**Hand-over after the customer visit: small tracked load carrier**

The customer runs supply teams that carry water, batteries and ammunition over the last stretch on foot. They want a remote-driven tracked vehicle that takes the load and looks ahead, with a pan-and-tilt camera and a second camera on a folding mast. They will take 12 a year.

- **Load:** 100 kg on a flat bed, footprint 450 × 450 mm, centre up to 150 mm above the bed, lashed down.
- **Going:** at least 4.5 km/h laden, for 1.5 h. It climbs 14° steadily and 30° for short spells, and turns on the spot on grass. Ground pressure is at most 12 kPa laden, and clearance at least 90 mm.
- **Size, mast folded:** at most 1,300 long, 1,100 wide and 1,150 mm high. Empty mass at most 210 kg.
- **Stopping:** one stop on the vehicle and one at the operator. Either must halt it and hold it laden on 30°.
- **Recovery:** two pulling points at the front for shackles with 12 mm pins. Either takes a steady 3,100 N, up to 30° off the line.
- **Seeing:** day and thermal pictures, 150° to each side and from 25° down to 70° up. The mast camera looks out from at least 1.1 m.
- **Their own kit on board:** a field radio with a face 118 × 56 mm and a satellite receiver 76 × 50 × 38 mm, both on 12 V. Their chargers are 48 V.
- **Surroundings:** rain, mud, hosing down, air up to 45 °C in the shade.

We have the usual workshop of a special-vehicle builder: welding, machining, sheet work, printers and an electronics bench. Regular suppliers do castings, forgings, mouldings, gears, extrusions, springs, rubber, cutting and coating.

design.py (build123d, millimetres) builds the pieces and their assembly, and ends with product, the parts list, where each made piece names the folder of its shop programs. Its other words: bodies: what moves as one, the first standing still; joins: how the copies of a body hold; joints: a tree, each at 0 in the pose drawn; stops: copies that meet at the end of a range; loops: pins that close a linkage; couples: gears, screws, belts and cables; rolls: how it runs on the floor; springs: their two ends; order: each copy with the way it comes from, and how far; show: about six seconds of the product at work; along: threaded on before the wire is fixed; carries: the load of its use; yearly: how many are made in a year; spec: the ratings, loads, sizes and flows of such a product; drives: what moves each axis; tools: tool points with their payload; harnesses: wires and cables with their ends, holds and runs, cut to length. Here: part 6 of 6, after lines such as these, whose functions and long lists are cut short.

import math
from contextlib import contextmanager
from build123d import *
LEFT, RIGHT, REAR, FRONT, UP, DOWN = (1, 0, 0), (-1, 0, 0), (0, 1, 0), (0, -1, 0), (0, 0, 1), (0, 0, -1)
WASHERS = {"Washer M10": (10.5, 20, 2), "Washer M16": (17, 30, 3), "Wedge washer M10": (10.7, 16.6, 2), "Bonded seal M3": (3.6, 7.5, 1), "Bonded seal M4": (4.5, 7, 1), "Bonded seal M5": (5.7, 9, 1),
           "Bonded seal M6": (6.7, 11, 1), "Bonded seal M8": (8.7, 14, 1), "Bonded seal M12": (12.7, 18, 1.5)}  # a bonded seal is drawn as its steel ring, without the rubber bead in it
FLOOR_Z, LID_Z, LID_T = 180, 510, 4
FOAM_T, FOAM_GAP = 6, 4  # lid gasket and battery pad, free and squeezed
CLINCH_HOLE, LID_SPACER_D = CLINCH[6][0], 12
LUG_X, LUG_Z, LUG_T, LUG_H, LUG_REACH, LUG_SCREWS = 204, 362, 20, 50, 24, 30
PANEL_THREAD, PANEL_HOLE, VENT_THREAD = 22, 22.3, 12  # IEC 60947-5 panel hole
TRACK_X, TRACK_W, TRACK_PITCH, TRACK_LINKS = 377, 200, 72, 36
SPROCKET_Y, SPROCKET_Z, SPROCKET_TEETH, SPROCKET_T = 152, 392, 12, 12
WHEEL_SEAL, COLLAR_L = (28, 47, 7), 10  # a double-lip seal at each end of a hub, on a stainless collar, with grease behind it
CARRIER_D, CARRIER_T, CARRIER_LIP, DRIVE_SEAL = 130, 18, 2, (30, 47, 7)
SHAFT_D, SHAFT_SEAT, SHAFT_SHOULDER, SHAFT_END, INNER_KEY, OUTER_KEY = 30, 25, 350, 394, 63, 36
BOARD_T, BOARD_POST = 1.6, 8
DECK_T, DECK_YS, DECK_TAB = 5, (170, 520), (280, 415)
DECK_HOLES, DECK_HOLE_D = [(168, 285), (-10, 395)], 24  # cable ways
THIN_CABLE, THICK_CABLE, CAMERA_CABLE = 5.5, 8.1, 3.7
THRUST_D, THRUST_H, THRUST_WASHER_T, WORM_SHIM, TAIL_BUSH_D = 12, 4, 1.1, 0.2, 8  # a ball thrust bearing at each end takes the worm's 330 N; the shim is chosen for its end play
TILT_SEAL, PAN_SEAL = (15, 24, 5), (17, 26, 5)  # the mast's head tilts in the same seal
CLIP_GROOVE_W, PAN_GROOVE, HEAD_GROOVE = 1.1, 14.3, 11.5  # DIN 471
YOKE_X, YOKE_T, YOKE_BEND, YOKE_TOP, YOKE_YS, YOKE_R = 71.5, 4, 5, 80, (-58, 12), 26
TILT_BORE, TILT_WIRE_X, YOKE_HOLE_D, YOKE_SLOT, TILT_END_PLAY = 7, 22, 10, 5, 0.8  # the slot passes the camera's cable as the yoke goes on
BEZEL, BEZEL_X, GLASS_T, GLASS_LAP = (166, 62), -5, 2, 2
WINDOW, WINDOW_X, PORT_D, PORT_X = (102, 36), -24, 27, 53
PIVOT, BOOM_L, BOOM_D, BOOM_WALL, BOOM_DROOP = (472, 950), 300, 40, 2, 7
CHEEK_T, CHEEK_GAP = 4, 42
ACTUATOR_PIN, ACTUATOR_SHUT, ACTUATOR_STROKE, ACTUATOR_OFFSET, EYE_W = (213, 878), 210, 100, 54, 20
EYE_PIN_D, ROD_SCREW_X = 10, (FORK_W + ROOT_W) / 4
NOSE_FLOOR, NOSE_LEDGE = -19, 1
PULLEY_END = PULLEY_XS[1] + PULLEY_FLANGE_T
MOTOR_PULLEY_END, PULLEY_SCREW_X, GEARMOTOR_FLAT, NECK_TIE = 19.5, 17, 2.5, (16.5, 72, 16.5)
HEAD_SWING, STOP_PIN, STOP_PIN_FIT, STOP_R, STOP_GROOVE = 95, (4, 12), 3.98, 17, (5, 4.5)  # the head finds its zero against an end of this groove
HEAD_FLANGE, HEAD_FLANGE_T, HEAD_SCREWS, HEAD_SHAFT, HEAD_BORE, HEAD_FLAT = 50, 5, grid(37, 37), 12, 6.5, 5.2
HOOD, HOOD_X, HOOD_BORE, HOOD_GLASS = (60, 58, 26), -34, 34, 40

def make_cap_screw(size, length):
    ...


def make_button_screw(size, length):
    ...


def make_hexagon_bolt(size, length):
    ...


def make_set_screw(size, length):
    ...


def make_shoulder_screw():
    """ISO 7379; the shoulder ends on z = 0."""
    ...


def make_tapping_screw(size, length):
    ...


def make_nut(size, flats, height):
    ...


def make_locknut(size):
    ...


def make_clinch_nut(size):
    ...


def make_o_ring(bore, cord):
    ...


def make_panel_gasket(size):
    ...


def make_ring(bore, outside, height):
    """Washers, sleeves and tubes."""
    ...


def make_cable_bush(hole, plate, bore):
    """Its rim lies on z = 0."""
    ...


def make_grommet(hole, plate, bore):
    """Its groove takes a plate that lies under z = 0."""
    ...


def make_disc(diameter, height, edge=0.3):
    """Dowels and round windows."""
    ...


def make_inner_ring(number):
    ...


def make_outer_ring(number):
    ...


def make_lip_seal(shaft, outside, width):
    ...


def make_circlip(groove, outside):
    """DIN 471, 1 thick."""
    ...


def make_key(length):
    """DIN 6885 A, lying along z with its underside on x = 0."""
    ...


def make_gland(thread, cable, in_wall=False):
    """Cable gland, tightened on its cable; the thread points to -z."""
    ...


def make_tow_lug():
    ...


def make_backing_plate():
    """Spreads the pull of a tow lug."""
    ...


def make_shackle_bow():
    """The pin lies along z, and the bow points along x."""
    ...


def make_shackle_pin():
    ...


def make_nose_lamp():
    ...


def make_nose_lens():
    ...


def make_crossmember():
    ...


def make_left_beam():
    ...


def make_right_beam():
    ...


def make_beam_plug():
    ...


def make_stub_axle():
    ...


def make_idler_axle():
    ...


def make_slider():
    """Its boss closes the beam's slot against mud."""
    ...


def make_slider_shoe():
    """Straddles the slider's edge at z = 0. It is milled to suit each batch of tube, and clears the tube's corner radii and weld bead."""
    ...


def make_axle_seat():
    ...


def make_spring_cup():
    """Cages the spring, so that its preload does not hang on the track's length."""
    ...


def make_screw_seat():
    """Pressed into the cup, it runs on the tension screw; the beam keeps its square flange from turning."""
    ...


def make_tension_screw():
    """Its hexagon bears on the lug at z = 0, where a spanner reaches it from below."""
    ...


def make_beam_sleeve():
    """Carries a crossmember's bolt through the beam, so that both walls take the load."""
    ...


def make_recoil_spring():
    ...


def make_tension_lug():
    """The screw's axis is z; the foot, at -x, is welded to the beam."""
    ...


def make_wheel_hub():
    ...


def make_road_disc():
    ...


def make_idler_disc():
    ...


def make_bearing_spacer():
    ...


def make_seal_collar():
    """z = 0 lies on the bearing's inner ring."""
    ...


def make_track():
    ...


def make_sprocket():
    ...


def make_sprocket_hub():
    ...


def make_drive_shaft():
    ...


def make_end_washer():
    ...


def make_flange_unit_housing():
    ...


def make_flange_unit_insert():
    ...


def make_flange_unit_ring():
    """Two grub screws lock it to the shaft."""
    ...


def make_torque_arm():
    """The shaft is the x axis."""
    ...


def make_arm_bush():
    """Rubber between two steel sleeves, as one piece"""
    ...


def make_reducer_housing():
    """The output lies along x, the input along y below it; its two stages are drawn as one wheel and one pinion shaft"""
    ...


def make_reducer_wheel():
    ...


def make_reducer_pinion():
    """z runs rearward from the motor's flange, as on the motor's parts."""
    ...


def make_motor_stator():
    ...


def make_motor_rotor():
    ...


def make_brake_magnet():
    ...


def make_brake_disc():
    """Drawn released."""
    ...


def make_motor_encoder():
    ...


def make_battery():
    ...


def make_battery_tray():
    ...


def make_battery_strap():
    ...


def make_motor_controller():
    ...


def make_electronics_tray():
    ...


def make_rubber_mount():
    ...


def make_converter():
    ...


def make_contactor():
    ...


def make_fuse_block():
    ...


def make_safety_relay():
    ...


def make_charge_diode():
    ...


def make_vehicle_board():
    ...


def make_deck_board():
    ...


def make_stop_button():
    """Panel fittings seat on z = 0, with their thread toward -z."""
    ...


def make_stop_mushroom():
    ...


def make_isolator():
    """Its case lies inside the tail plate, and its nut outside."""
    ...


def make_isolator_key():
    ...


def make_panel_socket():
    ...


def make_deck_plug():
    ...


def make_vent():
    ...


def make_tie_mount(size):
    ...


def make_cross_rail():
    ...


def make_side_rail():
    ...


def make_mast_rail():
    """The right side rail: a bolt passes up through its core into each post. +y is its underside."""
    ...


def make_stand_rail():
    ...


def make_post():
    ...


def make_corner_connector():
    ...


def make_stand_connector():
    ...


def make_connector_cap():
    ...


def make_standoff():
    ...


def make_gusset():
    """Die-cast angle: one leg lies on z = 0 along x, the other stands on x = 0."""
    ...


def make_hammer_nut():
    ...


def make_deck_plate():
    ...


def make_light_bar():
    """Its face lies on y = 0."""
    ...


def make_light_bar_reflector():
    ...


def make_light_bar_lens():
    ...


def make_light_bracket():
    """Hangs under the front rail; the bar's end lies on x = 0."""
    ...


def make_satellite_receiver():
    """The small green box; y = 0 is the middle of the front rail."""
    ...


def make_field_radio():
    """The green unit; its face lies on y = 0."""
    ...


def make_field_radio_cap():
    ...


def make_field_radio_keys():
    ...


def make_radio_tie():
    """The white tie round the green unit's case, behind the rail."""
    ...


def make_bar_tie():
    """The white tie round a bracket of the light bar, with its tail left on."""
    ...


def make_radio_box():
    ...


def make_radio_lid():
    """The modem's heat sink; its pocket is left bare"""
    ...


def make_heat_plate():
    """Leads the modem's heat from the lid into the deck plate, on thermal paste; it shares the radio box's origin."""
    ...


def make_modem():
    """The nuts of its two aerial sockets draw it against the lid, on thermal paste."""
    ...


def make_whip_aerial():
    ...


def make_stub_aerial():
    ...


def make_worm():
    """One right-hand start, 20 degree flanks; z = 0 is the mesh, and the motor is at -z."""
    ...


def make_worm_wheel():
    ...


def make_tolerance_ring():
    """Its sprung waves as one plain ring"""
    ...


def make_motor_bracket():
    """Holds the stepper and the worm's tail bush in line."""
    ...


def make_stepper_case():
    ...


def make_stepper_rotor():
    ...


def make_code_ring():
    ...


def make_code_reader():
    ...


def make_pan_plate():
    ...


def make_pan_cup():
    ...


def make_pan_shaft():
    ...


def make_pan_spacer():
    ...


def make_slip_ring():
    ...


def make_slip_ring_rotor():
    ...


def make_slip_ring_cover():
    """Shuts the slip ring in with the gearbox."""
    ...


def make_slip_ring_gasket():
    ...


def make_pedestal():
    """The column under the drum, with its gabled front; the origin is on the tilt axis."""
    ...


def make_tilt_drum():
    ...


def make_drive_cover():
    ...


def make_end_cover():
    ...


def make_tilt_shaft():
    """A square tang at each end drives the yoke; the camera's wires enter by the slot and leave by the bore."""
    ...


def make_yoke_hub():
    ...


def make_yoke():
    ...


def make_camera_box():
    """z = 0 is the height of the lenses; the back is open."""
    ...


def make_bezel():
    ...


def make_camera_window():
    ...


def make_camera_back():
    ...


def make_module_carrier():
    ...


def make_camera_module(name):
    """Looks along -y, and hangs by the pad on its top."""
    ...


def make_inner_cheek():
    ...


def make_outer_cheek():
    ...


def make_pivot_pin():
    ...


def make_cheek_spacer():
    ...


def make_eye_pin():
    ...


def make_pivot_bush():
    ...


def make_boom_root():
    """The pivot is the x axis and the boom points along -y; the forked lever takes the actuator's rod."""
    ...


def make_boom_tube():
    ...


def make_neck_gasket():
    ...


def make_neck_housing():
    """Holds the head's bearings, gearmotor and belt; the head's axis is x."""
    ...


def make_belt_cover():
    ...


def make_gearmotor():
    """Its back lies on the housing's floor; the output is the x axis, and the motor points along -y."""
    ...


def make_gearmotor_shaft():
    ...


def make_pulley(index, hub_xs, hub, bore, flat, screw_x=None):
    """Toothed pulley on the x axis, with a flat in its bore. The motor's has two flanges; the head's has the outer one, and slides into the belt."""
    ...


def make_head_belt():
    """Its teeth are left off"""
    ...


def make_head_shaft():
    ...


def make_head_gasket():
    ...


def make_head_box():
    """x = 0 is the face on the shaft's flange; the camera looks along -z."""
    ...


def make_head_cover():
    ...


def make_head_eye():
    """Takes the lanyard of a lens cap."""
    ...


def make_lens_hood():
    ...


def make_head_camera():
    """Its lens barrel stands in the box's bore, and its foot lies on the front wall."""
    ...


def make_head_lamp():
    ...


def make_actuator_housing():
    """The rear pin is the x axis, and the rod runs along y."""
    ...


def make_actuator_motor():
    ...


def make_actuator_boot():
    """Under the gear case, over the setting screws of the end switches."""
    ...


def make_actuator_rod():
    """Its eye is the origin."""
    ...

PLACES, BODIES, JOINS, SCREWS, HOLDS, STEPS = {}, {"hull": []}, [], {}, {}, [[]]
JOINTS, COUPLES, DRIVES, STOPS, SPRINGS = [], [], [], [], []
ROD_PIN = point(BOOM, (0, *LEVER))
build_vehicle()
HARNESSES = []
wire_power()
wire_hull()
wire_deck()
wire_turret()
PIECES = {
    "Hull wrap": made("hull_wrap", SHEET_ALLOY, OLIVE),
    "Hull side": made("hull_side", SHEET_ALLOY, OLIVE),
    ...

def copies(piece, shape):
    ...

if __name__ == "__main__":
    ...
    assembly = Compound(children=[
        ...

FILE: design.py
        *copies("Neck gasket", make_neck_gasket()),  # Neck gasket
        *copies("Head gasket", make_head_gasket()),  # Head gasket
        *copies("Slip ring gasket", make_slip_ring_gasket()),  # Slip ring gasket
        *copies("Tow lug", make_tow_lug()),  # Tow lug
        *copies("Backing plate", make_backing_plate()),  # Backing plate
        *copies("Crossmember", make_crossmember()),  # Crossmember
        *copies("Left beam", make_left_beam()),  # Left beam
        *copies("Right beam", make_right_beam()),  # Right beam
        *copies("Stub axle", make_stub_axle()),  # Stub axle
        *copies("Tension lug", make_tension_lug()),  # Tension lug
        *copies("Beam sleeve", make_beam_sleeve()),  # Beam sleeve
        *copies("Tension screw", make_tension_screw()),  # Tension screw
        *copies("Slider", make_slider()),  # Slider
        *copies("Slider shoe", make_slider_shoe()),  # Slider shoe
        *copies("Idler axle", make_idler_axle()),  # Idler axle
        *copies("Axle seat", make_axle_seat()),  # Axle seat
        *copies("Spring cup", make_spring_cup()),  # Spring cup
        *copies("Screw seat", make_screw_seat()),  # Screw seat
        *copies("Recoil spring", make_recoil_spring()),  # Recoil spring
        *copies("Wheel hub", make_wheel_hub()),  # Wheel hub
        *copies("Road disc", make_road_disc()),  # Road disc
        *copies("Idler disc", make_idler_disc()),  # Idler disc
        *copies("Bearing spacer", make_bearing_spacer()),  # Bearing spacer
        *copies("Seal collar", make_seal_collar()),  # Seal collar
        *copies("Drive shaft", make_drive_shaft()),  # Drive shaft
        *copies("Sprocket hub", make_sprocket_hub()),  # Sprocket hub
        *copies("Sprocket", make_sprocket()),  # Sprocket
        *copies("End washer", make_end_washer()),  # End washer
        *copies("Torque arm", make_torque_arm()),  # Torque arm
        *copies("Battery tray", make_battery_tray()),  # Battery tray
        *copies("Battery strap", make_battery_strap()),  # Battery strap
        *copies("Electronics tray", make_electronics_tray()),  # Electronics tray
        *copies("Vehicle board", make_vehicle_board()),  # Vehicle board
        *copies("Deck board", make_deck_board()),  # Deck board
        *copies("Cross rail", make_cross_rail()),  # Cross rail
        *copies("Side rail", make_side_rail()),  # Side rail
        *copies("Mast rail", make_mast_rail()),  # Mast rail
        *copies("Stand rail", make_stand_rail()),  # Stand rail
        *copies("Post", make_post()),  # Post
        *copies("Corner connector", make_corner_connector()),  # Corner connector
        *copies("Stand connector", make_stand_connector()),  # Stand connector
        *copies("Standoff", make_standoff()),  # Standoff
        *copies("Deck plate", make_deck_plate()),  # Deck plate
        *copies("Light bracket", make_light_bracket()),  # Light bracket
        *copies("Radio box", make_radio_box()),  # Radio box
        *copies("Radio lid", make_radio_lid()),  # Radio lid
        *copies("Heat plate", make_heat_plate()),  # Heat plate
        *copies("Worm", make_worm()),  # Worm
        *copies("Worm wheel", make_worm_wheel()),  # Worm wheel
        *copies("Motor bracket", make_motor_bracket()),  # Motor bracket
        *copies("Pan plate", make_pan_plate()),  # Pan plate
        *copies("Pan cup", make_pan_cup()),  # Pan cup
        *copies("Pan shaft", make_pan_shaft()),  # Pan shaft
        *copies("Pan spacer", make_pan_spacer()),  # Pan spacer
        *copies("Slip ring cover", make_slip_ring_cover()),  # Slip ring cover
        *copies("Pedestal", make_pedestal()),  # Pedestal
        *copies("Tilt drum", make_tilt_drum()),  # Tilt drum
        *copies("Drive cover", make_drive_cover()),  # Drive cover
        *copies("End cover", make_end_cover()),  # End cover
        *copies("Tilt shaft", make_tilt_shaft()),  # Tilt shaft
        *copies("Yoke hub", make_yoke_hub()),  # Yoke hub
        *copies("Yoke", make_yoke()),  # Yoke
        *copies("Camera box", make_camera_box()),  # Camera box
        *copies("Bezel", make_bezel()),  # Bezel
        *copies("Camera back", make_camera_back()),  # Camera back
        *copies("Module carrier", make_module_carrier()),  # Module carrier
        *copies("Inner cheek", make_inner_cheek()),  # Inner cheek
        *copies("Outer cheek", make_outer_cheek()),  # Outer cheek
        *copies("Cheek spacer", make_cheek_spacer()),  # Cheek spacer
        *copies("Eye pin", make_eye_pin()),  # Eye pin
        *copies("Pivot pin", make_pivot_pin()),  # Pivot pin
        *copies("Boom root", make_boom_root()),  # Boom root
        *copies("Boom tube", make_boom_tube()),  # Boom tube
        *copies("Neck housing", make_neck_housing()),  # Neck housing
        *copies("Belt cover", make_belt_cover()),  # Belt cover
        *copies("Head shaft", make_head_shaft()),  # Head shaft
        *copies("Head box", make_head_box()),  # Head box
        *copies("Head cover", make_head_cover()),  # Head cover
        *copies("Lens hood", make_lens_hood()),  # Lens hood
        *copies("Track", make_track()),  # Track
        *copies("Shackle bow", make_shackle_bow()),  # Shackle bow
        *copies("Shackle pin", make_shackle_pin()),  # Shackle pin
        *copies("Nose lamp", make_nose_lamp()),  # Nose lamp
        *copies("Nose lens", make_nose_lens()),  # Nose lens
        *copies("Beam plug", make_beam_plug()),  # Beam plug
        *copies("Shaft seal", make_lip_seal(*DRIVE_SEAL)),  # Shaft seal
        *copies("Wheel seal", make_lip_seal(*WHEEL_SEAL)),  # Wheel seal
        *copies("Pan seal", make_lip_seal(*PAN_SEAL)),  # Pan seal

        *copies("Tilt seal", make_lip_seal(*TILT_SEAL)),  # Tilt seal
        *copies("Flange unit", make_flange_unit_housing()),  # Flange unit
        *copies("Flange unit insert", make_flange_unit_insert()),  # Flange unit insert
        *copies("Flange unit ring", make_flange_unit_ring()),  # Flange unit ring
        *copies("Reducer housing", make_reducer_housing()),  # Reducer housing
        *copies("Reducer wheel", make_reducer_wheel()),  # Reducer wheel
        *copies("Reducer pinion", make_reducer_pinion()),  # Reducer pinion
        *copies("Arm bush", make_arm_bush()),  # Arm bush
        *copies("Motor stator", make_motor_stator()),  # Motor stator
        *copies("Motor rotor", make_motor_rotor()),  # Motor rotor
        *copies("Brake magnet", make_brake_magnet()),  # Brake magnet
        *copies("Brake disc", make_brake_disc()),  # Brake disc
        *copies("Motor encoder", make_motor_encoder()),  # Motor encoder
        *copies("Motor controller", make_motor_controller()),  # Motor controller
        *copies("Battery", make_battery()),  # Battery
        *copies("Converter", make_converter()),  # Converter
        *copies("Contactor", make_contactor()),  # Contactor
        *copies("Fuse block", make_fuse_block()),  # Fuse block
        *copies("Safety relay", make_safety_relay()),  # Safety relay
        *copies("Charge diode", make_charge_diode()),  # Charge diode
        *copies("Rubber mount", make_rubber_mount()),  # Rubber mount
        *copies("Stop button", make_stop_button()),  # Stop button
        *copies("Stop mushroom", make_stop_mushroom()),  # Stop mushroom
        *copies("Isolator", make_isolator()),  # Isolator
        *copies("Isolator key", make_isolator_key()),  # Isolator key
        *copies("Charge socket", make_panel_socket()),  # Charge socket
        *copies("Lid socket", make_panel_socket()),  # Lid socket
        *copies("Deck plug", make_deck_plug()),  # Deck plug
        *copies("Vent", make_vent()),  # Vent
        *copies("Head vent", make_vent()),  # Head vent
        *copies("Head eye", make_head_eye()),  # Head eye
        *copies("Panel nut M22", make_nut(PANEL_THREAD, 27, 5)),  # Panel nut M22
        *copies("Panel nut M16", make_nut(16, 19, 3.5)),  # Panel nut M16
        *copies("Panel nut M12", make_nut(VENT_THREAD, 15, 4)),  # Panel nut M12
        *copies("Aerial nut", make_nut(10, 14, 3)),  # Aerial nut
        *copies("Gland M16", make_gland(16, THIN_CABLE, True)),  # Gland M16
        *copies("Supply gland", make_gland(16, THICK_CABLE, True)),  # Supply gland
        *copies("Gland M12", make_gland(12, THIN_CABLE, True)),  # Gland M12
        *copies("Gland M10", make_gland(10, THIN_CABLE)),  # Gland M10
        *copies("Gland M8", make_gland(8, CAMERA_CABLE)),  # Gland M8
        *copies("Tie mount", make_tie_mount(20)),  # Tie mount
        *copies("Small tie mount", make_tie_mount(10)),  # Small tie mount
        *copies("Connector cap", make_connector_cap()),  # Connector cap
        *copies("Gusset", make_gusset()),  # Gusset
        *copies("Hammer nut", make_hammer_nut()),  # Hammer nut
        *copies("Light bar", make_light_bar()),  # Light bar
        *copies("Light bar reflector", make_light_bar_reflector()),  # Light bar reflector
        *copies("Light bar lens", make_light_bar_lens()),  # Light bar lens
        *copies("Satellite receiver", make_satellite_receiver()),  # Satellite receiver
        *copies("Field radio", make_field_radio()),  # Field radio
        *copies("Field radio cap", make_field_radio_cap()),  # Field radio cap
        *copies("Field radio keys", make_field_radio_keys()),  # Field radio keys
        *copies("Cable tie", make_radio_tie()),  # Cable tie
        *copies("Bar tie", make_bar_tie()),  # Bar tie
        *copies("Radio modem", make_modem()),  # Radio modem
        *copies("Whip aerial", make_whip_aerial()),  # Whip aerial
        *copies("Stub aerial", make_stub_aerial()),  # Stub aerial
        *copies("Stepper case", make_stepper_case()),  # Stepper case
        *copies("Stepper rotor", make_stepper_rotor()),  # Stepper rotor
        *copies("Thrust washer", make_ring(5.2, THRUST_D, THRUST_WASHER_T)),  # Thrust washer
        *copies("Thrust race", make_ring(5, THRUST_D - 0.2, THRUST_H - THRUST_WASHER_T - 0.05)),  # Thrust race
        *copies("Worm shim", make_ring(5, 10, WORM_SHIM)),  # Worm shim
        *copies("Tail bush", make_ring(5, TAIL_BUSH_D + 0.04, 6)),  # Tail bush
        *copies("Tolerance ring", make_tolerance_ring()),  # Tolerance ring
        *copies("Code ring", make_code_ring()),  # Code ring
        *copies("Code reader", make_code_reader()),  # Code reader
        *copies("Slip ring", make_slip_ring()),  # Slip ring
        *copies("Slip ring rotor", make_slip_ring_rotor()),  # Slip ring rotor
        *copies("Camera window", make_camera_window()),  # Camera window
        *copies("Thermal window", make_disc(PORT_D + 2 * GLASS_LAP - 0.4, GLASS_T)),  # Thermal window
        *copies("Head window", make_disc(HOOD_GLASS, GLASS_T)),  # Head window
        *copies("Illuminator", make_camera_module("Illuminator")),  # Illuminator
        *copies("Zoom camera", make_camera_module("Zoom camera")),  # Zoom camera
        *copies("Thermal core", make_camera_module("Thermal core")),  # Thermal core
        *copies("Head camera", make_head_camera()),  # Head camera
        *copies("Head lamp", make_head_lamp()),  # Head lamp
        *copies("Head gearmotor", make_gearmotor()),  # Head gearmotor
        *copies("Head gearmotor shaft", make_gearmotor_shaft()),  # Head gearmotor shaft
        *copies("Head pulley", make_pulley(0, (NOSE_LEDGE, PULLEY_END), 14.6, HEAD_SHAFT, HEAD_FLAT)),  # Head pulley
        *copies("Motor pulley", make_pulley(1, (PULLEY_END, MOTOR_PULLEY_END), 14, 6, GEARMOTOR_FLAT, PULLEY_SCREW_X)),  # Motor pulley
        *copies("Head belt", make_head_belt()),  # Head belt
        *copies("Pivot bush", make_pivot_bush()),  # Pivot bush
        *copies("Actuator housing", make_actuator_housing()),  # Actuator housing
        *copies("Actuator motor", make_actuator_motor()),  # Actuator motor
        *copies("Actuator boot", make_actuator_boot()),  # Actuator boot
        *copies("Actuator rod", make_actuator_rod()),  # Actuator rod
        *copies("Eye sleeve", make_ring(EYE_PIN_D + 0.2, 15, (CHEEK_GAP - EYE_W) / 2 - 0.5)),  # Eye sleeve
        *copies("Deck grommet", make_grommet(DECK_HOLE_D, DECK_T, 21)),  # Deck grommet
        *copies("Yoke grommet", make_cable_bush(YOKE_HOLE_D, YOKE_T + 0.4, CAMERA_CABLE)),  # Yoke grommet
        *copies("Lamp grommet", make_cable_bush(10, 6, 4)),  # Lamp grommet
        *copies("Sound membrane", make_disc(16, 0.3, 0.1)),  # Sound membrane
        *copies("Circlip 15", make_circlip(PAN_GROOVE, 17.4)),  # Circlip 15
        *copies("Circlip 12", make_circlip(HEAD_GROOVE, 15)),  # Circlip 12
        *copies("Reducer key", make_key(INNER_KEY)),  # Reducer key
        *copies("Sprocket key", make_key(OUTER_KEY)),  # Sprocket key
        *copies("Rod pin", make_disc(EYE_PIN_D, 36, 1)),  # Rod pin
        *copies("Stop pin", make_disc(*STOP_PIN, 0.4)),  # Stop pin
        *copies("Shoulder screw", make_shoulder_screw()),  # Shoulder screw
        *copies("Clinch nut M4", make_clinch_nut(4)),  # Clinch nut M4
        *copies("Clinch nut M6", make_clinch_nut(6)),  # Clinch nut M6
        *copies("Board post", make_ring(3, 4.2, BOARD_POST)),  # Board post
        *copies("Wedge washer M10", make_ring(*WASHERS["Wedge washer M10"])),  # Wedge washer M10
        *copies("Bonded seal M3", make_ring(*WASHERS["Bonded seal M3"])),  # Bonded seal M3
        *copies("Bonded seal M4", make_ring(*WASHERS["Bonded seal M4"])),  # Bonded seal M4
        *copies("Bonded seal M5", make_ring(*WASHERS["Bonded seal M5"])),  # Bonded seal M5
        *copies("Bonded seal M6", make_ring(*WASHERS["Bonded seal M6"])),  # Bonded seal M6
        *copies("Bonded seal M8", make_ring(*WASHERS["Bonded seal M8"])),  # Bonded seal M8
        *copies("Bonded seal M12", make_ring(*WASHERS["Bonded seal M12"])),  # Bonded seal M12
        *copies("Panel gasket M10", make_panel_gasket(10)),  # Panel gasket M10
        *copies("Panel gasket M12", make_panel_gasket(12)),  # Panel gasket M12
        *copies("Panel gasket M16", make_panel_gasket(16)),  # Panel gasket M16
        *copies("Panel gasket M22", make_panel_gasket(22)),  # Panel gasket M22
        *copies("Lug O-ring", make_o_ring(10, 2)),  # Lug O-ring
        *copies("Lid spacer", make_ring(6.4, LID_SPACER_D, FOAM_GAP)),  # Lid spacer
        *copies("Locknut M6", make_locknut(6)),  # Locknut M6
        *copies("Locknut M10", make_locknut(10)),  # Locknut M10
        *copies("Locknut M16", make_locknut(16)),  # Locknut M16
        *copies("Washer M10", make_ring(*WASHERS["Washer M10"])),  # Washer M10
        *copies("Washer M16", make_ring(*WASHERS["Washer M16"])),  # Washer M16
        *copies("Thin nut M10", make_nut(10, 16, 5)),  # Thin nut M10
        *copies("Bearing 6204 inner", make_inner_ring("6204")),  # Bearing 6204 inner
        *copies("Bearing 6204 outer", make_outer_ring("6204")),  # Bearing 6204 outer
        *copies("Bearing 6802 inner", make_inner_ring("6802")),  # Bearing 6802 inner
        *copies("Bearing 6802 outer", make_outer_ring("6802")),  # Bearing 6802 outer
        *copies("Bearing 6801 inner", make_inner_ring("6801")),  # Bearing 6801 inner
        *copies("Bearing 6801 outer", make_outer_ring("6801")),  # Bearing 6801 outer
        *copies("Button screw M3x6", make_button_screw(3, 6)),  # Button screw M3x6
        *copies("Button screw M3x8", make_button_screw(3, 8)),  # Button screw M3x8
        *copies("Button screw M3x10", make_button_screw(3, 10)),  # Button screw M3x10
        *copies("Button screw M3x12", make_button_screw(3, 12)),  # Button screw M3x12
        *copies("Button screw M3x16", make_button_screw(3, 16)),  # Button screw M3x16
        *copies("Button screw M4x8", make_button_screw(4, 8)),  # Button screw M4x8
        *copies("Button screw M4x10", make_button_screw(4, 10)),  # Button screw M4x10
        *copies("Button screw M4x14", make_button_screw(4, 14)),  # Button screw M4x14
        *copies("Button screw M5x12", make_button_screw(5, 12)),  # Button screw M5x12
        *copies("Button screw M6x10", make_button_screw(6, 10)),  # Button screw M6x10
        *copies("Button screw M6x12", make_button_screw(6, 12)),  # Button screw M6x12
        *copies("Button screw M6x20", make_button_screw(6, 20)),  # Button screw M6x20
        *copies("Button screw M8x16", make_button_screw(8, 16)),  # Button screw M8x16
        *copies("Button screw M8x20", make_button_screw(8, 20)),  # Button screw M8x20
        *copies("Cap screw M3x14", make_cap_screw(3, 14)),  # Cap screw M3x14
        *copies("Cap screw M4x8", make_cap_screw(4, 8)),  # Cap screw M4x8
        *copies("Cap screw M4x10", make_cap_screw(4, 10)),  # Cap screw M4x10
        *copies("Cap screw M4x12", make_cap_screw(4, 12)),  # Cap screw M4x12
        *copies("Cap screw M5x10", make_cap_screw(5, 10)),  # Cap screw M5x10
        *copies("Cap screw M5x12", make_cap_screw(5, 12)),  # Cap screw M5x12
        *copies("Cap screw M5x20", make_cap_screw(5, 20)),  # Cap screw M5x20
        *copies("Cap screw M6x10", make_cap_screw(6, 10)),  # Cap screw M6x10
        *copies("Cap screw M6x16", make_cap_screw(6, 16)),  # Cap screw M6x16
        *copies("Cap screw M6x35", make_cap_screw(6, 35)),  # Cap screw M6x35
        *copies("Cap screw M8x16", make_cap_screw(8, 16)),  # Cap screw M8x16
        *copies("Cap screw M8x20", make_cap_screw(8, 20)),  # Cap screw M8x20
        *copies("Cap screw M8x50", make_cap_screw(8, 50)),  # Cap screw M8x50
        *copies("Cap screw M10x25", make_cap_screw(10, 25)),  # Cap screw M10x25
        *copies("Cap screw M10x30", make_cap_screw(10, 30)),  # Cap screw M10x30
        *copies("Hexagon bolt M6x20", make_hexagon_bolt(6, 20)),  # Hexagon bolt M6x20
        *copies("Hexagon bolt M10x40", make_hexagon_bolt(10, 40)),  # Hexagon bolt M10x40
        *copies("Hexagon bolt M12x25", make_hexagon_bolt(12, 25)),  # Hexagon bolt M12x25
        *copies("Hexagon bolt M12x65", make_hexagon_bolt(12, 65)),  # Hexagon bolt M12x65
        *copies("Set screw M3x4", make_set_screw(3, 4)),  # Set screw M3x4
        *copies("Set screw M4x5", make_set_screw(4, 5)),  # Set screw M4x5
        *copies("Set screw M4x6", make_set_screw(4, 6)),  # Set screw M4x6
        *copies("Set screw M6x12", make_set_screw(6, 12)),  # Set screw M6x12
        *copies("Tapping screw 2.9x9.5", make_tapping_screw(2.9, 9.5)),  # Tapping screw 2.9x9.5
        *copies("Tapping screw 2.9x19", make_tapping_screw(2.9, 19)),  # Tapping screw 2.9x19
    ])

product = {
    "name": "Tracked unmanned ground vehicle",
    "yearly": 12,
    "pieces": PIECES,
    "bodies": {**BODIES, "hull": ["Hull wrap-1"]},
    "joins": JOINS,
    "joints": JOINTS,
    "stops": STOPS,
    "springs": SPRINGS,
    "loops": [{"between": ["actuator rod", "boom"], "at": ROD_PIN, "axis": list(LEFT)}],
    "couples": COUPLES,
    "drives": DRIVES,
    "tools": [{"on": "Lid-1", "at": [0, 780, LID_Z], "payload_kg": 100}],
    "carries": [{"on": ["Lid-1"], "newtons": 1000}],
    "rolls": {"along": list(FRONT), "wheels": []},
    "harnesses": HARNESSES,
    "order": STEPS[0],
    "show": [
        {"light": True, "seconds": 0.3},
        {"move": {"mast": 90 + BOOM_DROOP, "pan": 70, "tilt": -25}, "seconds": 1.6},
        {"move": {"head": 50, "pan": -110, "tilt": 40}, "seconds": 1.3},
        {"move": {"mast": 0, "head": 0, "pan": 0, "tilt": 0}, "seconds": 1.4},
        {"move": {"left sprocket": 360, "right sprocket": 360, "roll": SPROCKET_TEETH * TRACK_PITCH}, "seconds": 1.5, "steady": True},
    ],
    "spec": {"size": [954, 1147, 1005], "grams": 185000, "volts": 48, "watts": 1700, "run_hours": 1.5,  # watts at full power; a run draws about half of it
             "loads": [{"on": "Tow lug-1", "newtons": 3100, "way": list(FRONT), "at": [LUG_X, -LUG_REACH, LUG_Z]}]},
}
